**Pan-tilt vision camera kit: product brief**

**Who and why**
- An education brand sells machine-vision kits to schools and hobbyists and has them made under contract.
- Students write programs that follow faces, colours and printed codes. A fixed camera soon loses them.
- We need a desktop kit: a USB camera that pans and tilts under power, with a cased single-board computer.
- 6,000 a year.

**Movement and picture**
- Pan at least 160° in all; tilt from level to at least 90° up.
- A quarter turn on either axis within 0.5 s.
- 640 x 480 picture and speech over one USB lead; sharp from 0.5 m.
- Onlookers can see which way it looks.

**Size and mass**
- Footprint 165 x 115 mm with the camera level and facing forward, without plugs and leads; never above 170 mm high.
- 275 g at most, without the adapter.

**Must fit**
- Raspberry Pi 4B form computer, and boards with its layout mirrored: 85 x 56 mm, 2.7 mm holes on 58 x 49, 2 x 20 header at 2.54 mm. USB and network are on a short end; power, video and audio on one long edge.
- Its USB, network, power, video and audio sockets stay within reach. The memory card changes without opening the case.
- One 9 V adapter, 5.5 x 2.1 mm plug; 30 W at most.

**Handling**
- A hand leans on the case with 50 N.
- A 10 N push on the camera's front, base held, breaks nothing.
- A blocked axis does no lasting harm.
- The camera comes off and goes back by hand. Fitting takes at most 30 N; whatever frees it survives 20 N from a fingertip.

**Environment**
- Indoors, 10 to 30 °C. The computer runs vision all lesson without slowing down.

**Cost**
- Factory cost US$35, without computer, card and adapter, with tools spread over two years.

**Design reasoning**

**1. What the motors must carry**

I expect a camera of about 22 g, and allow 30 g more at the lens for the pull of its lead. With the barrel's middle 43.8 mm above the tilt axis and 15.5 mm ahead of it, and the lens's face 18.1 mm further forward, the worst tilt torque is:
- camera: 0.022 × 9.81 × 0.0465 = 0.010 N m
- lead: 0.030 × 9.81 × 0.055 = 0.016 N m
- platform and clip: about 0.002 N m

That makes 0.028 N m. A quarter turn in 0.5 s needs 25 rad/s² and a peak of 360°/s. The pan inertia is about 1.2 × 10⁻⁴ kg m² with the camera tipped back, so pan needs only 0.003 N m.

A 9 g micro servo gives 0.05 N m lasting, 0.16 N m at stall and 500°/s unloaded through 261:1 spur gears. At 360°/s it still has 0.16 × (1 − 360/500) = 0.045 N m. Two standard servos of about 40 g would add 62 g and take the kit from 228 to 290 g, over the limit. Both axes use the same servo, with stall protection.

**2. The camera goes on top of the computer**

Beside the case, a mount standing at desk level would swing the tipped-back camera about 37 mm above its own foot, into a case that is 41 to 47 mm high. On the lid it swings clear.

The driver board goes above the computer, on the same hole pattern. Beside the computer, it would stand in front of the power, video and audio sockets of one of the two layouts. End to end, one board would block the USB end or the card.

**3. A stack that takes either computer layout**

Spacers of 3 mm, standoffs of 15 mm and standoffs of 11 mm carry computer, driver board and case in turn. The driver board has a header socket along each long edge, wired alike, so a mirrored computer plugs in too. The case has port openings in both long walls. At the front the sockets reach the wall's face, or nearly. At the back they end deeper, so those openings admit whole plug grips.

The case stands on the standoffs with its rim 0.2 mm above the leg plate. A 50 N hand at the USB end sits 10 mm outside a 58 mm standoff span, so the near pair takes 50 × 68/58 = 59 N, or about 30 N each.

**4. Legs without a tool**

The 3 mm leg plate spreads four feet over 91 x 135 mm. Moulding the legs would need a tool for a 148 x 104 mm piece. The cost aim decides for laser-cut acrylic, which needs none. A 1.5 mm steel plate of the same 7,900 mm² weighs 93 g against 28 g, and would bring the kit to 293 g.

**5. The pan servo hangs upside down**

A servo seated on its ears in the lid would reach 14.6 mm below the lid's inside. There are 16.6 mm down to the driver board, and the fan takes 6 of them. So the shaft points down into a horn that is fixed to the pan base, and the servo's body turns with the yoke.

A 10 N push acts 73.7 mm above the base's ring. The bare shaft shouldn't take that moment. A collar under the yoke runs 0.15 mm above the ring and lands on it 11.1 mm from the axis. The M2 centre screw then pulls 10 × 73.7/11.1 = 66 N. Where the ring is slotted for the horn's arms the lever is 10.7 mm and the pull 69 N, or 33 MPa on 2.07 mm².

**6. A yoke split down the middle**

The servo's ears sit in grooves. In a one-piece yoke these would be undercuts, and the servo couldn't enter. Two halves, each drawn along the tilt axis, close round it with two screws, and crush ribs take up the play.

The tilt horn is keyed in one arm, and a 4 mm peg on the other runs in an eye of the platform. With the 10 N push 20 mm off centre toward the peg, the peg takes about 13 N at 1.6 mm from its shoulder: 13 × 1.6/6.3 = 3 MPa.

**7. A neck that slips before the gears suffer**

On a rigid stem, 10 N at the lens puts 0.44 N m on a servo that stalls at 0.16. So the camera stands on a 10 mm ball, braked by an O-ring. I estimate 0.08 N m of friction, to be measured: above 0.095 N m the servo gives first. It slips at 0.08/0.026 = 3.1 N, which is 0.135 N m at the tilt axis. Weight and lead need 0.015 N m, so the aim holds. The neck also gives 8° of hand-set lean.

**8. A foot that unclips**

Two platform hooks catch the camera's foot by 0.68 mm a side, and two rubber pads, squeezed 0.5 mm, press it up against them. Screws would need a tool; a looser snap would rattle in the picture.

**9. Picture, power, air and leads**

- A 3.6 mm f/2.8 fixed lens, with 7 µm of blur allowed, has its hyperfocal distance at 3.6²/(2.8 × 0.007) = 660 mm. Locked just inside that, at 650 mm, it is sharp from 330 mm. Autofocus isn't needed.
- The computer takes 15 W and both stalled servos with the fan 10.5 W. At 85 per cent conversion that is 30 W. Separate converters keep a stalled servo from pulling down the computer's supply.
- A 25 mm fan blows through the driver board on to the heat sink. At half its free 4 m³/h, 15 W and its converter's 2.6 W warm the air by 17.6/(1,206 × 0.00056) = 26 K.
- Pan is only a half turn, so a free loop of servo and camera leads in a spiral wrap does the work of a slip ring.

**Making**
- Apart from the leg plate, fourteen plastic pieces a kit make 84,000 a year, so they are moulded in ABS from thirteen tools, with 0.6° draft on the deep walls.
- ABS takes tapping screws and solvent cement, which saves inserts.
- Bezel and end discs are painted silver, with their cemented faces masked.
- Leg plate: laser-cut. Driver board: FR4, etched and soldered.
- Servos, horns, camera module, lens, fan, connectors, standoffs, screws, pads and O-ring are bought.

**Assembly and service**
1. Fix feet and stack screws in the leg plate; add computer, standoffs and driver board from above.
2. Screw horn and pan base to the lid. Press in the pan servo, held at mid-travel, and drive its centre screw from inside the case.
3. Lower the case; drive four lid screws.
4. Join platform and tilt servo to the horn half of the yoke, slide it on to the pan servo, and close it with the peg half.
5. Build the camera on its neck and foot; snap it in.
6. Plug the leads. Measure and store each servo's zero, since a spline tooth is 18°.

For service, pull the plugs and undo four lid screws; the case lifts off with the mount.

**Check against the brief**
- Pan: met, 180°. Tilt: met, 100° up.
- Quarter turn in 0.5 s: met by calculation on both axes; with its acceleration, tilt needs at most 0.031 of 0.045 N m.
- Picture and speech: met by the module and its microphone. Sharpness: met, from 0.33 m.
- Visible direction: met; the silver snout stands 6.7 mm proud.
- Footprint: met, 148 x 104 mm. Height: met, 151 mm at the top of the tilt arc, and 165 mm if the camera is also turned across in its neck.
- Mass: met, 228 g; the driver board's converters and small parts aren't in the model yet, and have 47 g left.
- Computers of both layouts, ports and card: met, by two header sockets, openings in both long walls and a 16 mm card notch. Adapter: met, 5.5 x 2.1 mm jack.
- 30 W: met only if the converters reach 85 per cent; to be tested. Even then nothing is left for fuse, transistors and pulse generator, so the servos' joint stall current must be capped.
- 50 N on the case: to be tested for the lid's bending. The acrylic leg plate sees 36 × 47.5/84 = 20 MPa at the stack screws; the stress peaks at their holes must be worked out.
- 10 N push: to be tested. After 8° the neck reaches its stop, and the rest drives the tilt servo's plastic gears backwards. At up to 0.44 N m against a stall of 0.16, that axis needs metal gears or a slip clutch.
- Blocked axis: to be tested.
- Fitting the camera: estimated at 26 N; to be tested.
- 20 N on a tab: estimated at 30 to 43 MPa against a yield of about 45, the thinnest margin here; to be tested. Notch and repeated use aren't counted, so the tab's root needs a radius.
- Full load at 30 °C: to be tested. The air reaches 56 °C; the chip slows at about 80 °C, and its rise through the heat sink is still to be calculated.
- Cost: not costed; parts, labour and thirteen tools over 12,000 kits must be summed against US$35. The untooled plate, one servo type, tapping screws and fixed lens serve it.

Trade-offs I accept:
- Tilt goes only 4° below level, because a platform lug then nears the pan servo. Objects flat on the desk close by stay out of view.
- Tipped back, the camera reaches about 80 mm behind the pan axis, past the legs.
- Standing free, the kit tips at about 2.24 × 45.5/131.6 = 0.8 N on the lens, so it must be held when the camera is set by hand.

design.py (build123d, millimetres) builds the pieces and their assembly, and ends with product, the parts list, where each made piece names the folder of its shop programs. Its other words: bodies: what moves as one, the first standing still; joins: how the copies of a body hold; joints: a tree, each at 0 in the pose drawn; holds_by: the pair that keeps a setting, or hand, or load; cables: drawn only; order: each copy with the way it comes from, and how far; show: about six seconds of the product at work; yearly: how many are made in a year; spec: the ratings, loads, sizes and flows of such a product; turn: leaves its place by turning; drives: what moves each axis; tools: tool points with their payload. Part 1 of 3:

FILE: design.py
"""Pan-tilt vision camera kit: a USB camera on a two-servo bracket, over a cased single-board computer."""

import functools
from math import acos, atan2, copysign, cos, hypot, radians, sin, sqrt, tan

from build123d import *


# The lens looks along +x; the USB end is at -y.
DRAFT = 0.6  # degrees, on the deep moulded walls
LEAN = tan(radians(DRAFT))
FAR = 100  # a cut that runs right through
LEAD_IN, ROOT_R = 0.3, 0.6  # chamfer at the mouth of a seat; radius in a moulded corner
GRIP = 0.02

# Screws: diameter, length, head diameter, head height
STACK_SCREW = (2.5, 12, 4.7, 1.4)
LID_SCREW = (2.5, 6, 4.7, 1.4)
BASE_SCREW = (2.2, 6.5, 4.2, 1.8)
YOKE_SCREW = (2, 16, 3.8, 1.65)
SHELL_SCREW = (2, 8, 3.8, 1.65)
BOARD_SCREW = (2, 6, 3.8, 1.65)
CAP_SCREW = (1.7, 6, 3.2, 1.4)
HINGE_SCREW = (1.7, 5, 3.2, 1.4)
HORN_SCREW = (1.4, 3.5, 2.7, 1.15)
CENTRE_SCREW = (2, 5, 4, 1.6)
HOLDER_SCREW = (1.6, 5, 3.2, 1.3)
PILOT = {1.4: 1.1, 1.7: 1.3, 2: 1.6, 2.2: 1.7}  # cored holes for tapping screws
CLEAR = {1.4: 1.6, 1.6: 1.8, 1.7: 2, 2: 2.3, 2.2: 2.5, 2.5: 2.8, 3: 3.4}

# Leg plate and feet
FOOT_D, FOOT_H, FOOT_THREAD, FOOT_LENGTH = 5.8, 4.5, 3, 8
FOOT_X, FOOT_Y, LEG_TIP_R = 45.5, 67.5, 6.5
LEG_ROOT_X, LEG_ROOT_Y, LEG_ROOT_R = 16, 33, 3
PLATE_T = 3
SCALLOP_R, SCALLOP_DEPTH = 9, 10  # for a thumb under the memory card
FEET = [(sx * FOOT_X, sy * FOOT_Y) for sx in (1, -1) for sy in (-1, 1)]

# Computer: Raspberry Pi 4 form, 85 x 56 with holes on 58 x 49, about the middle of its holes
# HAND is the long edge that has the power, video and audio sockets; the 40-pin header is on the other. No made piece depends on it
HAND = 1  # 1: the front edge; -1: the back edge, as the computer is sold. Both fit the case and the driver board; drawn as 1
PI_W, PI_L, PI_T, PI_EDGE = 56, 85, 1.5, 3.5
POST_X, POST_Y = 24.5, 29
STACK_X, STACK_Y = 1.2, 9  # toward the front wall, so that sockets end within 0.45 of its face and their plugs go home
PI_END = POST_Y + PI_EDGE
POSTS = [(sx * POST_X, sy * POST_Y) for sx in (1, -1) for sy in (-1, 1)]
PILLARS = [(x + STACK_X, y + STACK_Y) for x, y in POSTS]  # the same, in the case
POWER_Y, VIDEO_YS, AUDIO_Y = PI_END - 11.2, (PI_END - 26, PI_END - 39.5), PI_END - 54
USB2_X, USB3_X, NETWORK_X, PORT_FACE = 19 * HAND, 1 * HAND, -17.75 * HAND, PI_END - PI_L - 2.5
USB_W, USB_L, USB_H, USB_LEVELS = 14.5, 17.4, 15.6, (3.9, 12.3)
USB_A, USB_TONGUE, USB_DEPTH = (12, 4.5), (11, 1.8), 9  # USB type A plug
USB_LINER = (13.3, 5.9, 10)
USB_PINS = [(x, y) for x in (-3.5, -1, 1, 3.5) for y in (13, 15.6)]  # solder tails, from the socket's face
NETWORK, NETWORK_MOUTH = (16, 21.3, 13.5), (11.8, 8, 14)  # RJ45
AUDIO_D, AUDIO_Z = 6, 3
POWER_OUT, VIDEO_OUT = 1.3, 1.5  # past the board's edge
PITCH, PIN, PIN_HOLE, HEADER_BASE, HEADER_PIN = 2.54, 0.64, 1, 2.5, 6  # 0.1 inch headers
HEADER_WAYS, SOCKET_WAYS, SERVO_WAYS = 20, 5, 3
CHIP_AT, CHIP = (-4.5 * HAND, 3.25), (15, 15, 2.4)
CARD, CARD_OUT = (11, 15, 0.8), 2.5  # microSD
SPACER_H, LOWER_H, UPPER_H, STANDOFF_AF, STUD = 3, 15, 11, 4.7, 6
SOCKET_H = 11  # takes 4.5 of the header's pins, and clears the USB-C socket by 0.8

# Driver board, on the holes of a Raspberry Pi HAT
DRIVER_W, DRIVER_T, DRIVER_R, DRIVER_HOLE = 54.5, 1.6, 3, 2.7
JACK_X, JACK_FACE, JACK, JACK_AXIS = -10, 35.5, (9, 14.2, 11), 6.5  # 5.5 x 2.1 barrel jack
JACK_PINS = [(JACK_X, JACK_FACE - 13.7), (JACK_X, JACK_FACE - 7.7), (JACK_X - 4.7, JACK_FACE - 10.7)]
SWITCH_AT, SWITCH, SWITCH_KNOB, SWITCH_PITCH, SWITCH_HOLE = (10, 28.5), (12.7, 6.7, 6.6), (3.8, 4, 3), 4.7, 1.6
SERVO_HEADER_Y = -24
SERVO_PLUG = (2.5, 7.8, 13.5)  # JR servo plug
FAN_W, FAN_H, FAN_BORE, FAN_HUB, FAN_PITCH, FAN_HOLE = 25, 6, 23.5, 12, 20, 22  # blows down through the board's middle, on to the heat sink
FAN_SCREWS = [(side * FAN_PITCH / 2, -side * FAN_PITCH / 2) for side in (1, -1)]
FAN_SOCKET_AT, FAN_SOCKET, FAN_PLUG, FAN_SEAT = (6, -16), (5.9, 4.5, 6), (4.6, 3.2, 6), 1.6  # JST PH, 2 ways
FAN_PIN_PITCH, FAN_PIN, FAN_PIN_HOLE, FAN_WIRE_D = 2, 0.5, 0.75, 0.8

# Heights above the desk
PLATE_TOP = FOOT_H + PLATE_T
RIM_GAP = 0.2  # the case stands on the standoffs, so no screw bends the plate over its rim
CASE_Z = PLATE_TOP + RIM_GAP
PI_Z = PLATE_TOP + SPACER_H
PI_TOP = PI_Z + PI_T
DRIVER_Z = PI_TOP + LOWER_H
DRIVER_TOP = DRIVER_Z + DRIVER_T

# Case, about the middle of its rim
CASE_W, CASE_L, CASE_H, CASE_R, CASE_WALL = 62, 95, 39.5, 1.5, 2
LID_LOW, RAMP_FOOT, RAMP_TOP_Y = 33.3, (-8.2, 35.9), -1.5
WINDOW_W, WINDOW_H = 56, 21.2
NOTCH_H, POWER_NOTCH, VIDEO_NOTCH, AUDIO_NOTCH = 8, 9.4, 7.2, 6.8
PORT_WALL, BOARD_PLAY = 1.3, 0.7  # the front wall is thinned from inside along the computer's edge
PLUG_ROOM, PLUG_ROOM_H, AUDIO_ROOM = 13.2, 10, 9  # back wall: for whole grips, USB-C 12.35 x 6.5 and micro HDMI 11.5 x 7.5
INLET, INLET_PITCH, INLETS, INLET_AT = (2, 12), 4, 8, (17, 28)  # back wall: slots above the driver board that feed the fan
VENT_AT, VENT_SLOT = (16.6, 22.8), 1.3
VENT_BRACKETS = [(15.6, 7.8, 10.8, 12.6), (10.4, 6.4, 7, 9.8)]  # out to, half height there, tip in to, half height there
ARCH_R, ARCH_TOP, ARCH_KNEE, ARCH_TIP = 5, 4.6, -4.6, (3.3, -7.4)
ARCH_TIE = (3, 1)  # width and thickness of a tie in the depth of the arch's crown
LEAD_HOLE = (20, 11)
POST_BOSS_D, POST_FLOOR, POST_BORE = 8, 1.6, 5.2
CUP_D, CUP_H = 5.7, 1.2  # in each boss, to centre the case on the standoffs
POST_SEAT = DRIVER_TOP + UPPER_H - CASE_Z
JACK_HOLE, SWITCH_WINDOW, CARD_NOTCH = 11, (18, 12), (16, 16)  # for a plug's grip and for fingertips
BOSS_D, BASE_BOSS_H = 4.6, 5

# Servo, about its output at the case's shoulder; +x toward the motor
SERVO_W, SERVO_H, SERVO_REAR, SERVO_FRONT = 12.2, 21.7, -6.2, 16.4
SERVO_MID = (SERVO_REAR + SERVO_FRONT) / 2
EAR_SPAN, EAR_PITCH, EAR_T, EAR_DROP = 32, 27.8, 2.2, 2.9
EAR_XS = (SERVO_MID - EAR_PITCH / 2, SERVO_MID + EAR_PITCH / 2)
TOWER_D, TOWER_H, MOTOR_CAP = 11.8, 3.5, (4.6, 1.8)
SPLINE_D, SPLINE_ROOT, SPLINE_TEETH, SPLINE_H = 4.8, 4.3, 20, 2.8
LEAD_DROP, WIRE_D = 18.5, 1.2

# Horns, about the hub on the outer face
HORN_T, HUB_D, HUB_H, HUB_RECESS = 1.8, 7.4, 4.3, 0.8
HORN_REACH, HORN_TIP_R, CROSS_LONG, CROSS_SHORT = 14.1, 2.1, 16, 6.8
HORN_FIRST, HORN_PITCH, HORN_HOLES = 4.8, 2, 6
HORN_FIX = HORN_FIRST + 4 * HORN_PITCH
HORN_GRIP = HORN_SCREW[1] - HORN_T  # under a horn screw's head: its thread takes the horn's whole thickness and ends flush
SHOULDER = HORN_T + SPLINE_H + TOWER_H  # from a horn's outer face to its servo's shoulder

# Pan base, about the pan axis
PAN_X, PAN_Y = 5, 20
BASE_Z = CASE_Z + CASE_H
BASE_L, BASE_W, BASE_T, BASE_R, BASE_SKIN = 37, 32, 3, 1.5, HORN_GRIP
BASE_HOLES = [(sx * 15.5 - PAN_X, sy * 13) for sx in (1, -1) for sy in (-1, 1)]
BASE_SINK, BASE_ACCESS, BASE_PAD = 1, 5, 5.6
RING_D, RING_WALL, RING_H, RING_SLOT = 22.4, 1.6, 7.7, 6
BASE_RIB_T = 1.2  # a round rib under the ring takes its thrust to the lid
PAN_SHOULDER_Z = BASE_Z + BASE_T + SHOULDER

# Yoke, about the pan axis at its underside
YOKE_Z = 59.2
YOKE_REAR, YOKE_FRONT = -14, 22.4
BOX_HALF, STEP, KNEE, FLARE = 9.5, (11, 5.8), (12.2, 9.2), (17.4, 13.2)  # half width, height
ARM_T, TROUGH_HALF = 2.5, 9.2
ARM_OUT = FLARE[0]
ARM_IN = ARM_OUT - ARM_T
TILT_BACK, TILT_UP = 18, 28.6
NOSE_R, BROW_R, RIM_WALL, RIM_H = 5.3, 3.7, 1, 1.5
COLLAR_GAP, COLLAR_FRONT = 0.15, 7  # a collar under the yoke lands on the base's ring before the pan servo's shaft bends
COLLAR_H = YOKE_Z - (BASE_Z + BASE_T + RING_H) - COLLAR_GAP
LEDGE_L, LEDGE_HALF, LEDGE_T = 9, 7, 1.9
WEB_X, WEB_T, WEB_FOOT, WEB_TOP = -12, 1.6, 6, 17  # a web in the trough's rear corner braces each arm
POCKET_PLAY, YOKE_SCREW_Z, YOKE_HOLE_D, RELIEF_Z = 0.1, 6.4, 3, 6.6
RIB_W, RIB_L, RIB_INSET, RIB_CRUSH = 1.2, 5, 2, 0.1  # crush ribs by which the halves clamp the servo
DOWEL_AT, DOWEL_D, DOWEL_L = (-12, 6.8), 1.6, 2
PEG_D, PEG_SHOULDER_D = 4, 6.5
HORN_FACE = ARM_OUT + HORN_T
TILT_SHOULDER = SHOULDER - HORN_FACE

# Platform and camera clip, about the middle of the tilt axis
DECK_Z, DECK_T, DECK_REAR, DECK_FRONT, DECK_HALF, DECK_R = 6.2, 1.8, -11.6, 28.1, 16.7, 7
DECK_TOP = DECK_Z + DECK_T
TAB_REAR, TAB_FRONT, TAB_T, TAB_TOP, HOOK, SLOT_IN = 2.2, 17.6, 1.6, 20.2, 0.8, 13.1
LUG_W, LUG_L, LUG_PILOT, LUG_FOOT, GUSSET_T, GUSSET = 4, 7.5, 6.5, -6, 1.6, (1, 7)
TAB_FOOT = (1.2, 2)
HOOK_L, BUTTRESS = 7, (0.8, 5)  # the hook is at the tab's front, beside the ball; behind it the root is solid and thickened inward
HOOK_REAR = TAB_FRONT - HOOK_L
FRONT_STOP, REAR_STOP_X, STOP_GAP = 16, -7, 0.5  # the gap lets the hooks snap over
PAD, PAD_AT, PAD_SINK = (6, 3, 3), (TAB_FRONT - HOOK_L / 2, 10.8), 0.3  # rubber pads, squeezed 0.5, that press the clip against the hooks
LUG_Y = TILT_SHOULDER + EAR_DROP + EAR_T
EYE_Y, EYE_T, EYE_R, EYE_ROOT, EYE_PLAY, END_PLAY = 11, 2.3, 4.2, 7, 0.25, 0.4
CLIP_HALF, CLIP_T, CLIP_TOP, CLIP_FRONT, CLIP_BEND = 15, 2, 18.2, 30.4, 4.5
LIP_FOOT, LIP_R = 0.9, 4
HINGE_AT, KNUCKLE_R, CHEEK_T, HINGE_BORE = (-16.3, 6.1), 4.4, 2.6, 3.6
JAW_Z, JAW_T, JAW_FRONT, JAW_CHEEK_T, JAW_WINDOW = 10.2, 1.6, 26, 3.7, 12.4
JAW_HALF, HINGE_SEAT = CLIP_HALF - CHEEK_T, CLIP_HALF - HINGE_SCREW[3]  # the hinge screws clamp the cheeks to the jaw

# Neck, about the middle of its ball
BALL_X, BALL_Z, BALL_R, STEM_D = 15.5, 17.8, 5, 7.5
DOME_FOOT_R, DOME_TOP_R, DOME_H, THROAT_R, MOUTH_R = 7.5, 5.4, 4, 4.2, 4.45
NECK_RISE = 26
SEAT_ANGLE, SOCKET_PLAY = 28, 0.15  # the ball bears on a cone, whatever its size
WAIST, WAIST_Z, WAIST_H, WAIST_PLAY, NECK_HEAD, NECK_BORE = 5, 12.4, 1.6, 0.08, 1.3, (3.3, 2.6)
RING_BORE, RING_CORD, RING_SQUEEZE = 5, 2, 0.25  # the O-ring that brakes the ball; it slips before the tilt servo is forced
RING_DROP = sqrt((BALL_R + RING_CORD / 2 - RING_SQUEEZE) ** 2 - ((RING_BORE + RING_CORD) / 2) ** 2)
CAP_D, CAP_T, CAP_RIM_H, CAP_SCREW_Y, CAP_END_R, CAP_BOSS_D = 11.4, 2, 1.5, 8, 2.1, 3.8
CAP_TOP = BALL_Z - RING_DROP - RING_CORD / 2

# Camera, about the middle of its barrel
BARREL_A, BARREL_B, BARREL_HALF, SHELL_WALL = 11.4, 16, 33, 1.6
END_RIM, END_BREAK, DISC_T, SEAT_W, SEAT_T, DISC_PLAY = 1.1, 0.4, 1.5, 1.7, 1.4, 0.1
BEZEL_R, STRAP_HALF, BEZEL_T, BEZEL_SINK = 15.2, 11.2, 1, 0.4
BEZEL_BED, BEZEL_PLAY, BEZEL_NOTCH_R = BEZEL_SINK - 0.03, 0.15, STEM_D / 2 + 0.8
LOBE_AT, LOBE_R, MIC_HOLE = (-15.2, -8.7), 3.8, 2.2
SNOUT_ROOT, SNOUT_FACE, SNOUT_D, SNOUT_BORE, SNOUT_BLEND = 8, 18.1, (17.2, 15.4), (14.6, 12.5), 2.5
SHELL_SCREW_Y, MODULE_SCREW_Y, SHELL_BOSS_D, WELL_D, SPIGOT, SPIGOT_PLAY = 25, 17, 4, 4.2, 1, 0.25
SHELF_HALF, MIC_AT, MIC, MIC_GAP = 6, (LOBE_AT[0], -8), (4, 2.7), 0.4
MODULE_X, MODULE, HOLDER_SCREW_Y = -2, (41, 20, 1.2), 9
HOLDER_BASE, HOLDER_D, HOLDER_H, LOCK_RING_H = (15, 4), 14, 10, 1.5
LENS_D, LENS_FROM, LENS_FACE, LENS_HOOD, GLASS_D = 12, 5, 18.6, 1.3, 3.6  # M12 x 0.5, from the board's face
LEAD_D, CORE_D = 3, 0.6
LEAD_SOCKET_AT, LEAD_SOCKET = (-8, -6), (4.3, 6, 2.9)  # JST SH, 4 ways, entered from the side
LEAD_NOSE, LEAD_PLUG = (3, 4.6, 1.8), (2, 5, 2.8)  # its plug, 5.7 across the corners
GROMMET_AT, GROMMET_HOLE, GROMMET_SEAT, GROMMET_WALL = (5, -5), 6.2, -11.6, 2  # the plug passes this hole from outside
GROMMET_D, BARB_D, BARB_L, FLANGE_D, GROMMET_TAIL = 6.5, 7.4, 1.8, 8.6, 5


def prism(plane, points):
    """A polygon on that plane."""
    with BuildSketch(plane) as outline:
        with BuildLine():
            Polyline(*points, close=True)
        make_face()
    return outline.sketch


def both_sides(points):
    """Half an outline, and its mirror image across the second axis."""
    return [*points, *((-u, v) for u, v in reversed(points))]


def tangent(a, ra, b, rb, side=1):
    """Where a line touches two circles, on the left (1) or right (-1) of the way from a to b."""
    angle = atan2(b[1] - a[1], b[0] - a[0]) + side * acos((ra - rb) / hypot(b[0] - a[0], b[1] - a[1]))
    return [(c[0] + r * cos(angle), c[1] + r * sin(angle)) for c, r in ((a, ra), (b, rb))]


def teardrop(root_r, tip_r, reach, plane=Plane.XY):
    """A horn's arm along +x."""
    ends = ((0, 0), root_r, (reach, 0), tip_r)
    left, right = tangent(*ends), tangent(*ends, -1)
    with BuildSketch(plane) as outline:
        with BuildLine():
            Line(*left)
            ThreePointArc(left[1], (reach + tip_r, 0), right[1])
            Line(right[1], right[0])
            ThreePointArc(right[0], (-root_r, 0), left[0])
        make_face()
    return outline.sketch


def patch(plane, u0, u1, v0, v1):
    return prism(plane, [(u0, v0), (u1, v0), (u1, v1), (u0, v1)])


def discs(plane, d, places=((0, 0),)):
    with BuildSketch(plane) as circles:
        with Locations(*places):
            Circle(d / 2)
    return circles.sketch


def mouths(plane, d, places=((0, 0),)):
    """Lead-in chamfers for holes that begin on that plane and run along its normal."""
    with BuildPart() as cones:
        with Locations(plane), Locations(*places):
            Cone(d / 2 + LEAD_IN, d / 2 - LEAD_IN, 2 * LEAD_IN, align=ON_FLOOR)
    return cones.part


def across(y):
    """The plane y = const, with x and z as its axes; it faces -y."""
    return Plane.XZ.offset(-y)


def facing_down(z):
    """The plane z = const, with x and -y as its axes."""
    return Plane((0, 0, z), x_dir=(1, 0, 0), z_dir=(0, 0, -1))


ON_FLOOR = (Align.CENTER, Align.CENTER, Align.MIN)
HANGING = (Align.CENTER, Align.CENTER, Align.MAX)
FROM_FACE = (Align.CENTER, Align.MIN, Align.CENTER)
FROM_EDGE = (Align.CENTER, Align.MIN, Align.MIN)


# ---------------------------------------------------------------- base


def leg_outline():
    with BuildSketch() as outline:
        Rectangle(CASE_W, CASE_L)
        tip, end_root, side_root = (FOOT_X, FOOT_Y), (LEG_ROOT_X, CASE_L / 2), (CASE_W / 2, LEG_ROOT_Y)
        leg = [side_root, tangent(side_root, 0, tip, LEG_TIP_R, -1)[1], tangent(end_root, 0, tip, LEG_TIP_R)[1], end_root]
        for sx in (1, -1):
            for sy in (1, -1):
                Polygon(*[(sx * x, sy * y) for x, y in leg][:: sx * sy], align=None)
        with Locations(*FEET):
            Circle(LEG_TIP_R)
        roots = [v for v in outline.vertices() if any(hypot(abs(v.X) - x, abs(v.Y) - y) < 0.01 for x, y in (end_root, side_root))]
        fillet(roots, LEG_ROOT_R)
        with Locations((STACK_X, CASE_L / 2)):
            SlotOverall(2 * SCALLOP_DEPTH, 2 * SCALLOP_R, rotation=90, mode=Mode.SUBTRACT)
        with Locations(*FEET):
            Circle(CLEAR[FOOT_THREAD] / 2, mode=Mode.SUBTRACT)
        with Locations(*PILLARS):
            Circle((CLEAR[2.5] + 0.2) / 2, mode=Mode.SUBTRACT)
    return outline.sketch


def make_leg_plate():
    with BuildPart() as plate:
        extrude(leg_outline(), PLATE_T)
    return plate.part


def case_form(wall=0):
    """The outside of the case, or with a wall its room."""
    with BuildPart() as form:
        with BuildSketch():
            RectangleRounded(CASE_W - 2 * wall, CASE_L - 2 * wall, max(CASE_R - wall, 1))
        extrude(amount=CASE_H + 1, taper=DRAFT)
        lid = [(-CASE_L / 2, LID_LOW), RAMP_FOOT, (RAMP_TOP_Y, CASE_H), (CASE_L / 2, CASE_H)]
        side = [(-CASE_L / 2, 0), *((y, z - wall) for y, z in lid), (CASE_L / 2, 0)]
        extrude(prism(Plane.YZ, side), FAR, both=True, mode=Mode.INTERSECT)
        if wall:
            fillet([e for e in form.edges() if e.center().Z > LID_LOW - 2 * wall and not (abs(e.center().X) < 1 and abs(e.center().Y) < CASE_L / 4)], ROOT_R)
    return form.part


def end_window():
    top = WINDOW_W / 2 - WINDOW_H * LEAN
    return prism(across(-CASE_L / 2 + 2 * CASE_WALL), both_sides([(WINDOW_W / 2, 0), (top, WINDOW_H)]))


def vent_slots():
    """Two pairs of brackets round an arch, on the case's middle plane."""
    with BuildSketch(Plane.YZ) as vent:
        with Locations(VENT_AT):
            for out, knee, tip, high in VENT_BRACKETS:
                upper = [(out, knee), (tip, high), (tip, high - 1.4 * VENT_SLOT), (out - VENT_SLOT, knee - 0.4 * VENT_SLOT)]
                bracket = [*upper, *((y, -z) for y, z in reversed(upper))]
                Polygon(*bracket, align=None)
                Polygon(*[(-y, z) for y, z in reversed(bracket)], align=None)
        with BuildSketch(mode=Mode.PRIVATE) as arch:
            for r, mode in ((ARCH_R, Mode.ADD), (ARCH_R - 1, Mode.SUBTRACT)):
                inset = ARCH_R - r
                with Locations((0, ARCH_TOP - ARCH_R)):
                    Circle(r, mode=mode)
                legs = [(ARCH_TIP[0] - 1.3 * inset, ARCH_TIP[1]), (r, ARCH_KNEE + 0.4 * inset), (r, ARCH_TOP - ARCH_R)]
                Polygon(*both_sides(legs), align=None, mode=mode)
        with Locations(VENT_AT):
            add(arch.sketch)
    return vent.sketch


def board_relief():
    """The room in the front wall for the computer's edge and its audio socket, open at the rim."""
    near, far = STACK_Y + PI_END - PI_L - BOARD_PLAY, STACK_Y + PI_END + BOARD_PLAY
    face, audio = CASE_W / 2 - PORT_WALL, STACK_Y + AUDIO_Y
    with BuildPart() as relief:
        extrude(patch(Plane.XY, 0, face, near, far), NOTCH_H + 1, taper=DRAFT)
        extrude(patch(Plane.XY, 0, face, audio - AUDIO_ROOM / 2, audio + AUDIO_ROOM / 2), PI_TOP + 2 * AUDIO_Z + 2 * BOARD_PLAY - CASE_Z, taper=DRAFT)
    return relief.part


def make_case():
    audio_z = PI_TOP + AUDIO_Z - CASE_Z
    base_holes = [(x + PAN_X, y + PAN_Y) for x, y in BASE_HOLES]
    with BuildPart() as room:
        add(case_form(CASE_WALL))
        add(board_relief())
        # Bosses for the standoffs, each joined to its side wall, and for the pan base
        with BuildSketch(Plane.XY.offset(POST_SEAT - CUP_H)):
            for x, y in PILLARS:
                with Locations((x + copysign(POST_BOSS_D / 2, x), y)):
                    SlotCenterToCenter(POST_BOSS_D, POST_BOSS_D)
        extrude(amount=CASE_H + CUP_H - POST_SEAT, taper=-DRAFT, mode=Mode.SUBTRACT)
        extrude(discs(Plane.XY.offset(CASE_H - BASE_BOSS_H), BOSS_D, base_holes), BASE_BOSS_H, taper=-DRAFT, mode=Mode.SUBTRACT)
    with BuildPart() as vents:
        extrude(vent_slots(), FAR, dir=(1, 0, 0))
        crown = VENT_AT[1] + ARCH_TOP
        tie = patch(Plane.YZ, VENT_AT[0] - ARCH_TIE[0] / 2, VENT_AT[0] + ARCH_TIE[0] / 2, crown - 2, crown + 1)
        extrude(tie, CASE_W / 2 - CASE_WALL - crown * LEAN + ARCH_TIE[1], both=True, mode=Mode.SUBTRACT)
    with BuildPart() as case:
        add(case_form())
        add(room.part, mode=Mode.SUBTRACT)
        extrude(end_window(), FAR, dir=(0, -1, 0), mode=Mode.SUBTRACT)
        add(vents.part, mode=Mode.SUBTRACT)
        # Notches for power, video and audio
        with BuildSketch(Plane.YZ):
            for y, w in ((POWER_Y, POWER_NOTCH), *((y, VIDEO_NOTCH) for y in VIDEO_YS)):
                with Locations((STACK_Y + y, 0)):
                    Rectangle(w, 2 * NOTCH_H)
            with Locations((STACK_Y + AUDIO_Y, 0)):
                SlotCenterToCenter(2 * audio_z, AUDIO_NOTCH, rotation=90)
        extrude(amount=FAR, mode=Mode.SUBTRACT)
        # Back wall: openings for the same four sockets with their plugs, and the fan's inlet
        with BuildSketch(Plane.YZ):
            with Locations((STACK_Y + (POWER_Y + VIDEO_YS[1]) / 2, 0)):
                RectangleRounded(POWER_Y - VIDEO_YS[1] + PLUG_ROOM, 2 * PLUG_ROOM_H, 1.5)
            with Locations((STACK_Y + AUDIO_Y, 0)):
                SlotCenterToCenter(2 * audio_z, AUDIO_ROOM, rotation=90)
            with Locations(INLET_AT), GridLocations(INLET_PITCH, 1, INLETS, 1):
                SlotOverall(INLET[1], INLET[0], rotation=90)
        extrude(amount=-FAR, mode=Mode.SUBTRACT)
        # Far end: supply jack, switch and memory card
        with BuildSketch(across(CASE_L / 2 - CASE_WALL - 1).shift_origin((STACK_X, CASE_L / 2 - CASE_WALL - 1, 0))):
            with Locations((JACK_X, DRIVER_TOP + JACK_AXIS - CASE_Z)):
                Circle(JACK_HOLE / 2)
            with Locations((SWITCH_AT[0], DRIVER_TOP + SWITCH[2] / 2 - CASE_Z)):
                RectangleRounded(*SWITCH_WINDOW, 4)
            RectangleRounded(CARD_NOTCH[0], 2 * CARD_NOTCH[1], 3)
        extrude(amount=-FAR, mode=Mode.SUBTRACT)
        # Lid: opening for the servo plugs, and screw holes
        with BuildSketch(Plane.XY.offset(POST_SEAT)):
            with Locations((0, STACK_Y + SERVO_HEADER_Y)):
                RectangleRounded(*LEAD_HOLE, 1)
        extrude(amount=FAR, mode=Mode.SUBTRACT)
        extrude(discs(Plane.XY.offset(POST_SEAT), CUP_D, PILLARS), -CUP_H, mode=Mode.SUBTRACT)
        add(mouths(Plane.XY.offset(POST_SEAT - CUP_H), CUP_D, PILLARS), mode=Mode.SUBTRACT)
        extrude(discs(Plane.XY, CLEAR[2.5], PILLARS), FAR, mode=Mode.SUBTRACT)
        extrude(discs(Plane.XY.offset(POST_SEAT + POST_FLOOR), POST_BORE, PILLARS), CASE_H - POST_SEAT, taper=-DRAFT, mode=Mode.SUBTRACT)
        extrude(discs(Plane.XY, PILOT[2.2], base_holes), FAR, mode=Mode.SUBTRACT)
        add(mouths(facing_down(CASE_H), PILOT[2.2], [(x, -y) for x, y in base_holes]), mode=Mode.SUBTRACT)
        # A driver reaches the pan servo's centre screw through this
        extrude(discs(Plane.XY, BASE_ACCESS, [(PAN_X, PAN_Y)]), FAR, mode=Mode.SUBTRACT)
    return case.part


def header_pins(x, ways):
    """The first rows of a 40-pin header at x; pin 1 is the inner one at the far end."""
    return [(x + sx * PITCH / 2, ((HEADER_WAYS - 1) / 2 - k) * PITCH) for sx in (1, -1) for k in range(ways)]


SOCKET_XS = (-POST_X, POST_X)


def fan_pins():
    return [(FAN_SOCKET_AT[0] + side * FAN_PIN_PITCH / 2, FAN_SOCKET_AT[1]) for side in (-1, 1)]


def servo_pins():
    return [(sx * PITCH / 2, SERVO_HEADER_Y + (k - 1) * PITCH) for sx in (1, -1) for k in range(SERVO_WAYS)]


def switch_pins():
    return [(SWITCH_AT[0] + k * SWITCH_PITCH, SWITCH_AT[1]) for k in (-1, 0, 1)]


def make_driver_board():
    sockets = [pin for x in SOCKET_XS for pin in header_pins(x, SOCKET_WAYS)]
    with BuildPart() as board:
        with BuildSketch():
            RectangleRounded(DRIVER_W, 2 * PI_END, DRIVER_R)
            Circle(FAN_HOLE / 2, mode=Mode.SUBTRACT)
            for places, d in ((POSTS + FAN_SCREWS, DRIVER_HOLE), (sockets + servo_pins(), PIN_HOLE), (switch_pins(), SWITCH_HOLE), (fan_pins(), FAN_PIN_HOLE)):
                with Locations(*places):
                    Circle(d / 2, mode=Mode.SUBTRACT)
            for place, turn in zip(JACK_PINS, (0, 0, 90)):
                with Locations(place):
                    SlotOverall(3, 1, rotation=turn, mode=Mode.SUBTRACT)
        extrude(amount=DRIVER_T)
    return board.part


# ---------------------------------------------------------------- bracket


def base_recess():
    with BuildPart() as recess:
        with BuildSketch():
            with Locations((-PAN_X, 0)):
                Rectangle(BASE_L - 2 * BASE_SKIN, BASE_W - 2 * BASE_SKIN)
            with Locations(*BASE_HOLES):
                RectangleRounded(BASE_PAD, BASE_PAD, 2, mode=Mode.SUBTRACT)
            Circle(RING_D / 2 - RING_WALL + BASE_RIB_T / 2, mode=Mode.SUBTRACT)
            Circle(RING_D / 2 - RING_WALL - BASE_RIB_T / 2)
        extrude(amount=BASE_T - BASE_SKIN)
    return recess.part


def make_pan_base():
    top, r = BASE_T + RING_H, RING_D / 2
    with BuildPart() as base:
        # Ring, slotted for the horn's long arms
        wall = [(r - RING_WALL, BASE_T), (r, BASE_T), (r - RING_H * LEAN, top), (r - RING_WALL + RING_H * LEAN, top)]
        revolve(prism(Plane.XZ, wall), Axis.Z)
        extrude(prism(Plane.XZ, both_sides([(RING_SLOT / 2, BASE_T), (RING_SLOT / 2 + RING_H * LEAN, top)])), FAR, both=True, mode=Mode.SUBTRACT)
        with BuildSketch():
            with Locations((-PAN_X, 0)):
                RectangleRounded(BASE_L, BASE_W, BASE_R)
        extrude(amount=BASE_T, taper=DRAFT)
        roots = [e for e in base.edges().filter_by(GeomType.CIRCLE).filter_by_position(Axis.Z, BASE_T - 0.01, BASE_T + 0.01) if e.radius > r - 0.1]
        fillet(roots, ROOT_R / 2)
        # Hollow underside for the heads of the horn's screws
        add(base_recess(), mode=Mode.SUBTRACT)
        with Locations(Plane.XY.offset(BASE_T)):
            Hole(BASE_ACCESS / 2)
            with PolarLocations(CROSS_SHORT, 4):
                Hole(CLEAR[1.4] / 2)
        extrude(discs(Plane.XY, CLEAR[2.2], BASE_HOLES), BASE_T, mode=Mode.SUBTRACT)
        extrude(discs(Plane.XY.offset(BASE_T), BASE_SCREW[2] + 0.2, BASE_HOLES), -BASE_SINK, mode=Mode.SUBTRACT)
    return base.part


def yoke_inside():
    """Half width and height along the trough's floor and flank, from the seam outward."""
    return [(0, KNEE[1] - TROUGH_HALF * LEAN), (TROUGH_HALF, KNEE[1]), (ARM_IN, FLARE[1] + 0.4), (ARM_IN, FAR)]


def servo_pocket():
    """The room for the pan servo in the half at -y: body, ears, and a relief that thins the wall."""
    deep = SERVO_W / 2 + POCKET_PLAY
    play = POCKET_PLAY / 2 + deep * LEAN
    ear = PAN_SHOULDER_Z + EAR_DROP - YOKE_Z
    with BuildPart() as pocket:
        extrude(patch(Plane.XZ, SERVO_REAR - play, SERVO_FRONT + play, -FAR, FAR), deep, taper=DRAFT)
        ears = patch(Plane.XZ, SERVO_MID - EAR_SPAN / 2 - play, SERVO_MID + EAR_SPAN / 2 + play, ear - POCKET_PLAY - play, ear + EAR_T + deep * LEAN)
        extrude(ears, deep, taper=DRAFT)
        extrude(patch(Plane.XZ, SERVO_REAR + 1, SERVO_FRONT - 1, RELIEF_Z, FLARE[1]), TROUGH_HALF - 0.2, taper=DRAFT)
        # Lead-in for the servo's body
        wide = play + LEAD_IN
        extrude(patch(Plane.XZ, SERVO_REAR - wide, SERVO_FRONT + wide, -FAR, FAR), 2 * LEAD_IN, taper=45)
        # Crush ribs on the floor, near the servo's stiff corners
        for x in (SERVO_REAR + RIB_INSET, SERVO_FRONT - RIB_INSET):
            rib = patch(across(-deep), x - RIB_W / 2, x + RIB_W / 2, (RELIEF_Z - RIB_L) / 2, (RELIEF_Z + RIB_L) / 2)
            extrude(rib, POCKET_PLAY + RIB_CRUSH, dir=(0, 1, 0), taper=45, mode=Mode.SUBTRACT)
    return pocket.part


@functools.cache
def yoke_half():
    """What both halves share, as the half at -y."""
    axis, brow, tip = (-TILT_BACK, TILT_UP), (HORN_REACH - TILT_BACK, TILT_UP), (YOKE_FRONT, FLARE[1])
    slope, top, under = tangent(brow, BROW_R, tip, 0), tangent(axis, NOSE_R, brow, BROW_R), tangent(axis, NOSE_R, brow, BROW_R, -1)
    throat = (YOKE_REAR, under[0][1] + (YOKE_REAR - under[0][0]) * (under[1][1] - under[0][1]) / (under[1][0] - under[0][0]))
    with BuildPart() as collar:
        extrude(patch(Plane.XZ, -RING_D, COLLAR_FRONT, -COLLAR_H, 1), BOX_HALF, taper=DRAFT)
        Cylinder(RING_D / 2, FAR, mode=Mode.INTERSECT)
    with BuildPart() as web:
        extrude(patch(across(-ARM_OUT), WEB_X - WEB_T / 2, WEB_X + WEB_T / 2, 0, FAR), ARM_OUT, dir=(0, 1, 0), taper=DRAFT)
        corner = [(WEB_FOOT, KNEE[1] - 0.5), (TROUGH_HALF + 1, KNEE[1] - 0.5), (ARM_IN + 0.5, FLARE[1]), (ARM_IN + 0.5, WEB_TOP)]
        extrude(prism(Plane.YZ, [(-y, z) for y, z in corner]), FAR, both=True, mode=Mode.INTERSECT)
    with BuildPart() as half:
        with BuildSketch(Plane.XZ):
            with BuildLine():
                Polyline(under[0], throat, (YOKE_REAR, 0), (YOKE_FRONT, 0), tip, slope[0])
                RadiusArc(slope[0], top[1], -BROW_R)
                Line(top[1], top[0])
                ThreePointArc(top[0], (axis[0] - NOSE_R, TILT_UP), under[0])
            make_face()
        extrude(amount=ARM_OUT, taper=DRAFT)
        section = [(0, 0), (BOX_HALF, 0), (BOX_HALF, STEP[1]), STEP, KNEE, FLARE, (ARM_OUT, FAR), *reversed(yoke_inside())]
        extrude(prism(Plane.YZ, [(-y, z) for y, z in section]), FAR, both=True, mode=Mode.INTERSECT)
        # Ledge at the front
        extrude(patch(Plane.XZ, YOKE_FRONT - 0.5, YOKE_FRONT + LEDGE_L, STEP[1] - LEDGE_T, STEP[1]), LEDGE_HALF, taper=DRAFT)
        add(collar.part)
        add(web.part)
        add(servo_pocket(), mode=Mode.SUBTRACT)
    return half.part


YOKE_SCREWS = [(x, YOKE_SCREW_Z) for x in EAR_XS]


def horn_screw_sink():
    with BuildPart() as sink:
        extrude(discs(across(HORN_GRIP - ARM_OUT), HORN_SCREW[2] + 0.4, [(HORN_FIX - TILT_BACK, TILT_UP)]), -ARM_T)
    return sink.part


def make_horn_yoke():
    face = Plane((-TILT_BACK, -ARM_OUT, TILT_UP), x_dir=(1, 0, 0), z_dir=(0, -1, 0))
    root, tip = HUB_D / 2 + POCKET_PLAY, HORN_TIP_R + POCKET_PLAY
    with BuildPart() as yoke:
        add(yoke_half())
        # Rim that keys the horn, with holes for its hub and its screw
        extrude(teardrop(root + RIM_WALL, tip + RIM_WALL, HORN_REACH, face), RIM_H, taper=DRAFT)
        extrude(teardrop(root, tip, HORN_REACH, face), RIM_H, taper=-DRAFT, mode=Mode.SUBTRACT)
        extrude(teardrop(root + LEAD_IN, tip + LEAD_IN, HORN_REACH, face.offset(RIM_H)), -LEAD_IN, taper=45, mode=Mode.SUBTRACT)
        extrude(discs(face, HUB_D + 0.15), -ARM_T, taper=DRAFT, mode=Mode.SUBTRACT)
        extrude(discs(face, CLEAR[1.4] + 0.05, [(HORN_FIX, 0)]), -ARM_T, taper=DRAFT, mode=Mode.SUBTRACT)
        add(horn_screw_sink(), mode=Mode.SUBTRACT)
        # Pilot holes, stepped from the outside
        extrude(discs(Plane.XZ, PILOT[2] - 0.1, YOKE_SCREWS), BOX_HALF, taper=-DRAFT, mode=Mode.SUBTRACT)
        extrude(discs(across(BOX_HALF - YOKE_SCREW[1] - 1), YOKE_HOLE_D, YOKE_SCREWS), BOX_HALF, taper=-DRAFT, mode=Mode.SUBTRACT)
        extrude(discs(Plane.XZ, DOWEL_D + 0.2, [DOWEL_AT]), DOWEL_L + 0.5, mode=Mode.SUBTRACT)
    return yoke.part


def make_peg_yoke():
    axis = [(-TILT_BACK, TILT_UP)]
    with BuildPart() as yoke:
        mirror(yoke_half(), Plane.XZ)
        # Pivot peg with its shoulder and lead-in
        extrude(discs(across(ARM_IN), PEG_SHOULDER_D, axis), ARM_IN - EYE_Y - EYE_T - END_PLAY, taper=DRAFT)
        extrude(discs(across(ARM_IN), PEG_D, axis), ARM_IN - EYE_Y)
        chamfer(yoke.faces().filter_by(Axis.Y).filter_by_position(Axis.Y, EYE_Y - 0.01, EYE_Y + 0.01).edges(), LEAD_IN)
        extrude(discs(Plane.XZ, DOWEL_D, [DOWEL_AT]), DOWEL_L)
        chamfer(yoke.edges().sort_by(Axis.Y)[0], LEAD_IN)
        extrude(discs(Plane.XZ, CLEAR[2] - 0.1, YOKE_SCREWS), -BOX_HALF, taper=-DRAFT, mode=Mode.SUBTRACT)
        extrude(discs(across(BOX_HALF), WELL_D, YOKE_SCREWS), -BOX_HALF, taper=-DRAFT, mode=Mode.SUBTRACT)
    return yoke.part


HOOK_Z = CLIP_TOP
TAB_IN = DECK_HALF - TAB_T
PADS = [(PAD_AT[0], side * PAD_AT[1]) for side in (1, -1)]


def tab_slots():
    """The slot under each hook, and the way up to it."""
    rise = HOOK_Z - DECK_TOP
    section = [(SLOT_IN, DECK_Z), (TAB_IN, DECK_Z), (TAB_IN, DECK_TOP), (TAB_IN - rise * LEAN, HOOK_Z), (SLOT_IN + 0.5, HOOK_Z), (SLOT_IN, DECK_TOP)]
    with BuildPart() as slots:
        extrude(prism(Plane.YZ.offset(HOOK_REAR), section), HOOK_L, dir=(1, 0, 0))
        mirror(about=Plane.XZ)
    return slots.part


def make_platform():
    tab_h, hook_in = TAB_TOP - DECK_TOP, TAB_IN - (HOOK_Z - DECK_TOP) * LEAN
    lug_h = DECK_Z - LUG_FOOT
    with BuildPart() as tab:
        # Clip tab: a wall with a small foot at each end, a hook with a lead-in, and a buttress
        section = [(TAB_IN, DECK_TOP), (DECK_HALF, DECK_TOP), (DECK_HALF - tab_h * LEAN, TAB_TOP), (TAB_IN - tab_h * LEAN, TAB_TOP)]
        extrude(prism(Plane.YZ, section), FAR, both=True)
        hook = [(TAB_IN, HOOK_Z), (TAB_IN, TAB_TOP), (TAB_IN - tab_h * LEAN, TAB_TOP), (hook_in - HOOK, HOOK_Z + 0.2), (hook_in - HOOK, HOOK_Z)]
        extrude(prism(Plane.YZ.offset(HOOK_REAR), hook), HOOK_L, dir=(1, 0, 0))
        buttress = [(TAB_IN - BUTTRESS[0], DECK_TOP), (TAB_IN + 0.2, DECK_TOP), (TAB_IN + 0.2, DECK_TOP + BUTTRESS[1])]
        extrude(prism(Plane.YZ.offset(HOOK_REAR), buttress), FAR, dir=(-1, 0, 0))
        side = [(TAB_REAR - TAB_FOOT[0], DECK_TOP), (TAB_FRONT + TAB_FOOT[0], DECK_TOP), (TAB_FRONT, DECK_TOP + TAB_FOOT[1]),
                (TAB_FRONT - tab_h * LEAN, TAB_TOP), (TAB_REAR + tab_h * LEAN, TAB_TOP), (TAB_REAR, DECK_TOP + TAB_FOOT[1])]
        extrude(prism(Plane.XZ, side), FAR, both=True, mode=Mode.INTERSECT)
    with BuildPart() as eye:
        # Pivot eye
        touch = tangent((EYE_ROOT, DECK_Z), 0, (0, 0), EYE_R)[1]
        with BuildSketch(Plane.XZ):
            Polygon(*both_sides([touch, (EYE_ROOT, DECK_Z)]), align=None)
            Circle(EYE_R)
            Circle((PEG_D + EYE_PLAY) / 2, mode=Mode.SUBTRACT)
        extrude(amount=FAR, both=True)
        thin = (DECK_Z + EYE_R + 1) * LEAN
        edge = [(EYE_Y, DECK_Z), (EYE_Y + thin, -EYE_R - 1), (EYE_Y + EYE_T - thin, -EYE_R - 1), (EYE_Y + EYE_T, DECK_Z)]
        extrude(prism(Plane.YZ, edge), FAR, both=True, mode=Mode.INTERSECT)
    with BuildPart() as platform:
        with BuildSketch(Plane.XY.offset(DECK_Z)) as deck:
            with Locations((DECK_REAR, 0)):
                Rectangle(DECK_FRONT - DECK_REAR, 2 * DECK_HALF, align=(Align.MIN, Align.CENTER))
            fillet(deck.vertices().group_by(Axis.X)[-1], DECK_R)
            fillet(deck.vertices().group_by(Axis.X)[0], 1)
        extrude(amount=DECK_T)
        add(tab.part)
        mirror(tab.part, Plane.XZ)
        add(tab_slots(), mode=Mode.SUBTRACT)
        add(eye.part)
        # Seats for the rubber pads, and stops under the clip's jaw
        with BuildSketch(Plane.XY.offset(DECK_TOP)):
            with Locations(*PADS):
                Rectangle(PAD[0] + 0.4, PAD[1] + 0.4)
        extrude(amount=-PAD_SINK, mode=Mode.SUBTRACT)
        with BuildSketch(Plane.XY.offset(DECK_TOP)):
            with Locations((JAW_FRONT - JAW_T, 0)):
                SlotOverall(FRONT_STOP, JAW_T, rotation=90)
            with Locations((REAR_STOP_X, 0)):
                Circle(1)
        extrude(amount=JAW_Z - STOP_GAP - DECK_TOP)
        # Lugs for the servo's ears, each with a gusset
        for x in EAR_XS:
            root = patch(Plane.XY.offset(DECK_Z), x - LUG_W / 2, x + LUG_W / 2, LUG_Y, LUG_Y + LUG_L)
            foot = patch(Plane.XY.offset(LUG_FOOT), x - LUG_W / 2 + lug_h * LEAN, x + LUG_W / 2 - lug_h * LEAN, LUG_Y, LUG_Y + LUG_L - lug_h * LEAN)
            loft([root, foot], ruled=True)
            root = patch(Plane.XY.offset(DECK_Z), x - GUSSET_T / 2, x + GUSSET_T / 2, LUG_Y + 1, LUG_Y + LUG_L + GUSSET[1])
            foot = patch(Plane.XY.offset(LUG_FOOT), x - GUSSET_T / 2 + lug_h * LEAN, x + GUSSET_T / 2 - lug_h * LEAN, LUG_Y + 1, LUG_Y + LUG_L + GUSSET[0])
            loft([root, foot], ruled=True)
        extrude(discs(across(LUG_Y), PILOT[2], [(x, 0) for x in EAR_XS]), -LUG_PILOT, mode=Mode.SUBTRACT)
    return platform.part


def clip_form(wall=0):
    """The side view of the clip's back, closed at the hinge's level; with a wall, the room under it."""
    rear, level = KNUCKLE_R - HINGE_AT[0] - wall, HINGE_AT[1]
    top, front, bend = CLIP_TOP - wall, CLIP_FRONT - wall, CLIP_BEND - wall
    toe = front + (top - bend - LIP_FOOT) * LEAN
    with BuildSketch(Plane.XZ) as side:
        with BuildLine():
            EllipticalCenterArc((0, level), rear, top - level, start_angle=90, arc_size=90)
            Line((0, top), (front - bend, top))
            RadiusArc((front - bend, top), (front, top - bend), bend)
            Polyline((front, top - bend), (toe, LIP_FOOT), (0, LIP_FOOT), (0, level), (-rear, level))
        make_face()
    return side.sketch


def between_cheeks():
    """The gap between the clip's two cheeks, up to the edge of its back."""
    half = lambda z: CLIP_HALF - CHEEK_T + (HINGE_AT[1] - z) * LEAN
    with BuildPart() as gap:
        extrude(clip_form(CLIP_T), FAR, both=True)
        extrude(patch(Plane.XZ, -FAR, 0, -FAR, HINGE_AT[1] + KNUCKLE_R + 0.2), FAR, both=True)
        extrude(prism(Plane.YZ, both_sides([(half(-FAR), -FAR), (half(CLIP_TOP), CLIP_TOP)])), FAR, both=True, mode=Mode.INTERSECT)
    return gap.part


CHEEK_FRONT = HINGE_AT[0] + KNUCKLE_R  # the cheeks rise straight from the knuckles


def under_clip():
    """The room under the clip's back, ahead of its cheeks."""
    with BuildPart() as room:
        extrude(clip_form(CLIP_T), FAR, both=True)
        ahead = [(CHEEK_FRONT, 0), (FAR, 0), (FAR, CLIP_TOP), (CHEEK_FRONT + 0.3, CLIP_TOP), (CHEEK_FRONT, HINGE_AT[1])]
        extrude(prism(Plane.XZ, ahead), FAR, both=True, mode=Mode.INTERSECT)
    return room.part


def on_seat(r):
    """The point of the ball's seat at that radius, from the ball's middle."""
    return r, (BALL_R - r * cos(radians(SEAT_ANGLE))) / sin(radians(SEAT_ANGLE))


THROAT_Z = on_seat(THROAT_R)[1]
BALL_AXIS = Axis((BALL_X, 0, 0), (0, 0, 1))
CAP_SCREWS = [(BALL_X, side * CAP_SCREW_Y) for side in (1, -1)]


def make_clip_back():
    level, under = HINGE_AT[1], CLIP_TOP - CLIP_T
    with BuildPart() as flanks:
        # Seen from the front: drafted flanks, and the lip's round corners
        flank = both_sides([(CLIP_HALF - (level - LIP_FOOT) * LEAN, LIP_FOOT), (CLIP_HALF, level), (CLIP_HALF - (FAR - level) * LEAN, FAR)])
        with BuildSketch(Plane.YZ) as front:
            Polygon(*flank, align=None)
            fillet(front.vertices().group_by(Axis.Y)[0], LIP_R)
        extrude(amount=FAR)
        extrude(prism(Plane.YZ, flank), FAR, dir=(-1, 0, 0))
    with BuildPart() as clip:
        extrude(clip_form(), CLIP_HALF + 1, both=True)
        extrude(discs(Plane.XZ, 2 * KNUCKLE_R, [HINGE_AT]), CLIP_HALF + 1, both=True)
        add(flanks.part, mode=Mode.INTERSECT)
        add(under_clip(), mode=Mode.SUBTRACT)
        add(between_cheeks(), mode=Mode.SUBTRACT)
        # Dome and ball socket
        with BuildSketch(Plane.XZ.shift_origin((BALL_X, 0, CLIP_TOP))):
            with BuildLine():
                Polyline((DOME_TOP_R, DOME_H), (0, DOME_H), (0, 0), (DOME_FOOT_R, 0))
                RadiusArc((DOME_FOOT_R, 0), (DOME_TOP_R, DOME_H), -DOME_FOOT_R)
            make_face()
        revolve(axis=BALL_AXIS)
        bore, crown = BALL_R + SOCKET_PLAY, CLIP_TOP + DOME_H - BALL_Z
        socket = [(0, -BALL_R), (bore + BALL_R * LEAN, -BALL_R), on_seat(bore), on_seat(THROAT_R), (MOUTH_R, crown), (0, crown)]
        revolve(prism(Plane.XZ.shift_origin((BALL_X, 0, BALL_Z)), socket), BALL_AXIS, mode=Mode.SUBTRACT)
        # Bosses for the ball cap
        extrude(discs(Plane.XY.offset(CAP_TOP), CAP_BOSS_D, CAP_SCREWS), under - CAP_TOP, taper=-DRAFT)
        extrude(discs(Plane.XY.offset(CAP_TOP), PILOT[1.7], CAP_SCREWS), CLIP_TOP - 1 - CAP_TOP, mode=Mode.SUBTRACT)
        add(mouths(Plane.XY.offset(CAP_TOP), PILOT[1.7], CAP_SCREWS), mode=Mode.SUBTRACT)
        # Hinge screws, sunk in the cheeks
        extrude(discs(Plane.XZ, CLEAR[1.7], [HINGE_AT]), FAR, both=True, mode=Mode.SUBTRACT)
        for side in (1, -1):
            extrude(discs(across(side * HINGE_SEAT), HINGE_BORE, [HINGE_AT]), -side * FAR, mode=Mode.SUBTRACT)
    return clip.part


def jaw_underside():
    """The lower edge of the jaw's side view, from its knuckle forward."""
    return [(CHEEK_FRONT, HINGE_AT[1]), (CHEEK_FRONT + 0.3, JAW_Z), (JAW_FRONT, JAW_Z)]

def make_clip_jaw():
    level, top = HINGE_AT[1], CLIP_TOP - CLIP_T
    lean = lambda z: abs(z - level) * LEAN
    with BuildPart() as jaw:
        with BuildSketch(Plane.XZ):
            back = [(JAW_FRONT - 0.2, top), (0, top), (-8, top - 1.6), (HINGE_AT[0], level + KNUCKLE_R), HINGE_AT]
            Polygon(*jaw_underside(), *back, align=None)
            with Locations(HINGE_AT):
                Circle(KNUCKLE_R)
        extrude(amount=JAW_HALF + 1, both=True)
        front = [(JAW_HALF - lean(z), z) for z in (0, level, top)]
        extrude(prism(Plane.YZ, both_sides(front)), FAR, both=True, mode=Mode.INTERSECT)
        # Open above its floor, and between its cheeks; a window for the ball cap
        inner, cheek = JAW_HALF - JAW_T, JAW_HALF - JAW_CHEEK_T
        tray = both_sides([(inner, JAW_Z + JAW_T), (inner + top * LEAN, JAW_Z + JAW_T + top)])
        extrude(prism(Plane.YZ, tray), FAR, both=True, mode=Mode.SUBTRACT)
        gap = both_sides([(cheek + lean(z), z) for z in (0, level, top)])
        extrude(prism(Plane.YZ.offset(CHEEK_FRONT + 1), gap), FAR, dir=(-1, 0, 0), mode=Mode.SUBTRACT)
        with BuildSketch(Plane.XY.offset(JAW_Z)):
            with Locations((BALL_X, 0)):
                RectangleRounded(JAW_WINDOW, 2 * inner - 0.4, 1.5)
        extrude(amount=JAW_T, mode=Mode.SUBTRACT)
        extrude(discs(Plane.XZ, PILOT[1.7], [HINGE_AT]), FAR, both=True, mode=Mode.SUBTRACT)
    return jaw.part


def make_ball_cap():
    with BuildPart() as cap:
        for angle in (90, 270):
            extrude(teardrop(CAP_D / 2, CAP_END_R, CAP_SCREW_Y, Plane.XY.rotated((0, 0, angle))), CAP_T, dir=(0, 0, 1))
        # Rim round the O-ring
        with Locations((0, 0, CAP_T)):
            Cylinder(CAP_D / 2, CAP_RIM_H, align=ON_FLOOR)
            Cylinder(RING_BORE / 2 + RING_CORD, CAP_RIM_H, align=ON_FLOOR, mode=Mode.SUBTRACT)
        add(mouths(facing_down(CAP_T + CAP_RIM_H), RING_BORE + 2 * RING_CORD), mode=Mode.SUBTRACT)
        with Locations((0, CAP_SCREW_Y), (0, -CAP_SCREW_Y)):
            Hole(CLEAR[1.7] / 2)
    return cap.part


NECK_TOP = WAIST_Z + WAIST_H + NECK_HEAD


def neck_bore():
    with BuildPart() as bore:
        with Locations((0, 0, -BALL_R)):
            Cone(NECK_BORE[0] / 2, NECK_BORE[1] / 2, BALL_R + NECK_TOP, align=ON_FLOOR)
    return bore.part


def make_neck():
    with BuildPart() as neck:
        Sphere(BALL_R)
        split(bisect_by=Plane.XY.offset(0.5 - BALL_R))
        Cylinder(STEM_D / 2, NECK_TOP, align=ON_FLOOR)
        # A square waist that keys it in the shells
        with BuildSketch(Plane.XY.offset(WAIST_Z - WAIST_PLAY)):
            Circle(STEM_D)
            Rectangle(WAIST, WAIST, mode=Mode.SUBTRACT)
        extrude(amount=WAIST_H + 2 * WAIST_PLAY, mode=Mode.SUBTRACT)
        add(neck_bore(), mode=Mode.SUBTRACT)
    return neck.part


# ---------------------------------------------------------------- camera


def oval(inset, y=0):
    """The barrel's section, so much inside its skin."""
    with BuildSketch(across(y)) as section:
        Ellipse(BARREL_A - inset, BARREL_B - inset)
    return section.sketch


def plan(half, lean):
    """The barrel seen from above, in front of its seam: so long at the seam, its ends leaning in."""
    return prism(Plane.XY, [(0, -half), (FAR, -half + FAR * lean), (FAR, half - FAR * lean), (0, half)])


def neck_notch(r=STEM_D / 2 + WAIST_PLAY):
    with BuildPart() as notch:
        extrude(discs(Plane.XY.offset(WAIST_Z - NECK_RISE), 2 * r), -FAR)
    return notch.part


@functools.cache
def shell_half():
    """What both shells share, as the front one."""
    seat, shelf = BARREL_HALF - DISC_T - BARREL_A * LEAN, WAIST_Z + WAIST_H - NECK_RISE - STEM_D / 2 * LEAN
    with BuildPart() as room:
        extrude(oval(SHELL_WALL), BARREL_HALF, both=True)
        extrude(plan(seat - SEAT_T, LEAN), FAR, both=True, mode=Mode.INTERSECT)
        # Shelf that keys the neck
        extrude(patch(Plane.YZ, -SHELF_HALF, SHELF_HALF, -BARREL_B, shelf), BARREL_A, dir=(1, 0, 0), taper=-DRAFT, mode=Mode.SUBTRACT)
    with BuildPart() as ends:
        extrude(oval(END_RIM), FAR, both=True)
        extrude(plan(seat, -LEAN), FAR, both=True, mode=Mode.SUBTRACT)
    with BuildPart() as shell:
        extrude(oval(0), BARREL_HALF - END_BREAK, both=True)
        for side in (1, -1):
            loft([oval(0, side * (BARREL_HALF - END_BREAK)), oval(END_BREAK, side * BARREL_HALF)], ruled=True)
        extrude(plan(BARREL_HALF, LEAN), FAR, both=True, mode=Mode.INTERSECT)
        add(room.part, mode=Mode.SUBTRACT)
        add(ends.part, mode=Mode.SUBTRACT)
        for side in (1, -1):
            extrude(oval(END_RIM + SEAT_W, side * (seat - 2 * SEAT_T)), -side * FAR, mode=Mode.SUBTRACT)
        add(neck_notch(), mode=Mode.SUBTRACT)
        with Locations((0, 0, WAIST_Z - NECK_RISE)):
            Box(WAIST + 2 * WAIST_PLAY, WAIST + 2 * WAIST_PLAY, 2 * WAIST_H, align=ON_FLOOR, mode=Mode.SUBTRACT)
    return shell.part


def bosses(x, d, places):
    """Drafted posts from the plane at x to the front shell's wall."""
    with BuildPart() as posts:
        extrude(discs(Plane.YZ.offset(x), d, places), BARREL_A - x, taper=-DRAFT)
        extrude(oval(SHELL_WALL - 0.3), FAR, both=True, mode=Mode.INTERSECT)
    return posts.part


def bezel_outline(play=0):
    with BuildSketch(Plane.YZ) as outline:
        Circle(BEZEL_R + play)
        Rectangle(2 * (STRAP_HALF + play), BARREL_B + 2, align=(Align.CENTER, Align.MIN))
        with Locations(LOBE_AT):
            Circle(LOBE_R + play)
    return outline.sketch


SHELL_SCREWS = [(side * SHELL_SCREW_Y, 0) for side in (1, -1)]
MODULE_SCREWS = [(side * MODULE_SCREW_Y, 0) for side in (1, -1)]


def make_front_shell():
    with BuildPart() as recess:
        extrude(bezel_outline(BEZEL_PLAY), BARREL_A + 1)
        extrude(oval(BEZEL_SINK), FAR, both=True, mode=Mode.SUBTRACT)
    with BuildPart() as shell:
        add(shell_half())
        add(recess.part, mode=Mode.SUBTRACT)
        extrude(discs(Plane.YZ, SNOUT_BORE[0]), FAR, mode=Mode.SUBTRACT)
        # A sound tube leads to the microphone
        add(bosses(MODULE_X + MIC[1] + MIC_GAP, MIC_HOLE + 1.8, [LOBE_AT]))
        extrude(discs(Plane.YZ, MIC_HOLE, [LOBE_AT]), BARREL_A, taper=DRAFT, mode=Mode.SUBTRACT)
        # Posts for the rear shell and for the camera board
        for x, places in ((-SPIGOT, SHELL_SCREWS), (MODULE_X, MODULE_SCREWS)):
            add(bosses(x, SHELL_BOSS_D, places))
            extrude(discs(Plane.YZ.offset(x), PILOT[2] + 0.1, places), BARREL_A - SHELL_WALL - x, taper=DRAFT, mode=Mode.SUBTRACT)
            add(mouths(Plane.YZ.offset(x), PILOT[2], places), mode=Mode.SUBTRACT)
    return shell.part


WELL_FLOOR = -SPIGOT - SHELL_WALL


def barb_room():
    with BuildPart() as room:
        extrude(discs(Plane.YZ.offset(GROMMET_SEAT + GROMMET_WALL), BARB_D + 0.6, [GROMMET_AT]), BARREL_A / 2, taper=-DRAFT)
    return room.part


def make_rear_shell():
    with BuildPart() as pad:
        extrude(discs(Plane.YZ.offset(GROMMET_SEAT), FLANGE_D + 2, [GROMMET_AT]), BARREL_A / 2, taper=-DRAFT)
        extrude(oval(SHELL_WALL / 2), FAR, both=True, mode=Mode.SUBTRACT)
    with BuildPart() as shell:
        mirror(shell_half(), Plane.YZ)
        # Screw wells, each with a socket for the front shell's post
        mirror(bosses(0, WELL_D + 2.6, SHELL_SCREWS), Plane.YZ)
        extrude(discs(Plane.YZ, SHELL_BOSS_D + SPIGOT_PLAY, SHELL_SCREWS), -SPIGOT, mode=Mode.SUBTRACT)
        add(mouths(Plane.ZY, SHELL_BOSS_D + SPIGOT_PLAY, [(z, y) for y, z in SHELL_SCREWS]), mode=Mode.SUBTRACT)
        extrude(discs(Plane.YZ, CLEAR[2], SHELL_SCREWS), -FAR, mode=Mode.SUBTRACT)
        extrude(discs(Plane.YZ.offset(WELL_FLOOR), WELL_D, SHELL_SCREWS), BARREL_A, dir=(-1, 0, 0), taper=-DRAFT, mode=Mode.SUBTRACT)
        # Seat for the lead's grommet: a flat for its flange outside, and one for its barb inside
        add(pad.part)
        add(barb_room(), mode=Mode.SUBTRACT)
        extrude(discs(Plane.YZ, GROMMET_HOLE, [GROMMET_AT]), -FAR, mode=Mode.SUBTRACT)
        add(mouths(Plane.YZ.offset(GROMMET_SEAT), GROMMET_HOLE, [GROMMET_AT]), mode=Mode.SUBTRACT)
    return shell.part


def snout(sizes):
    with BuildPart() as cone:
        loft([discs(Plane.YZ.offset(x), d) for x, d in zip((SNOUT_ROOT, SNOUT_FACE), sizes)], ruled=True)
    return cone.part
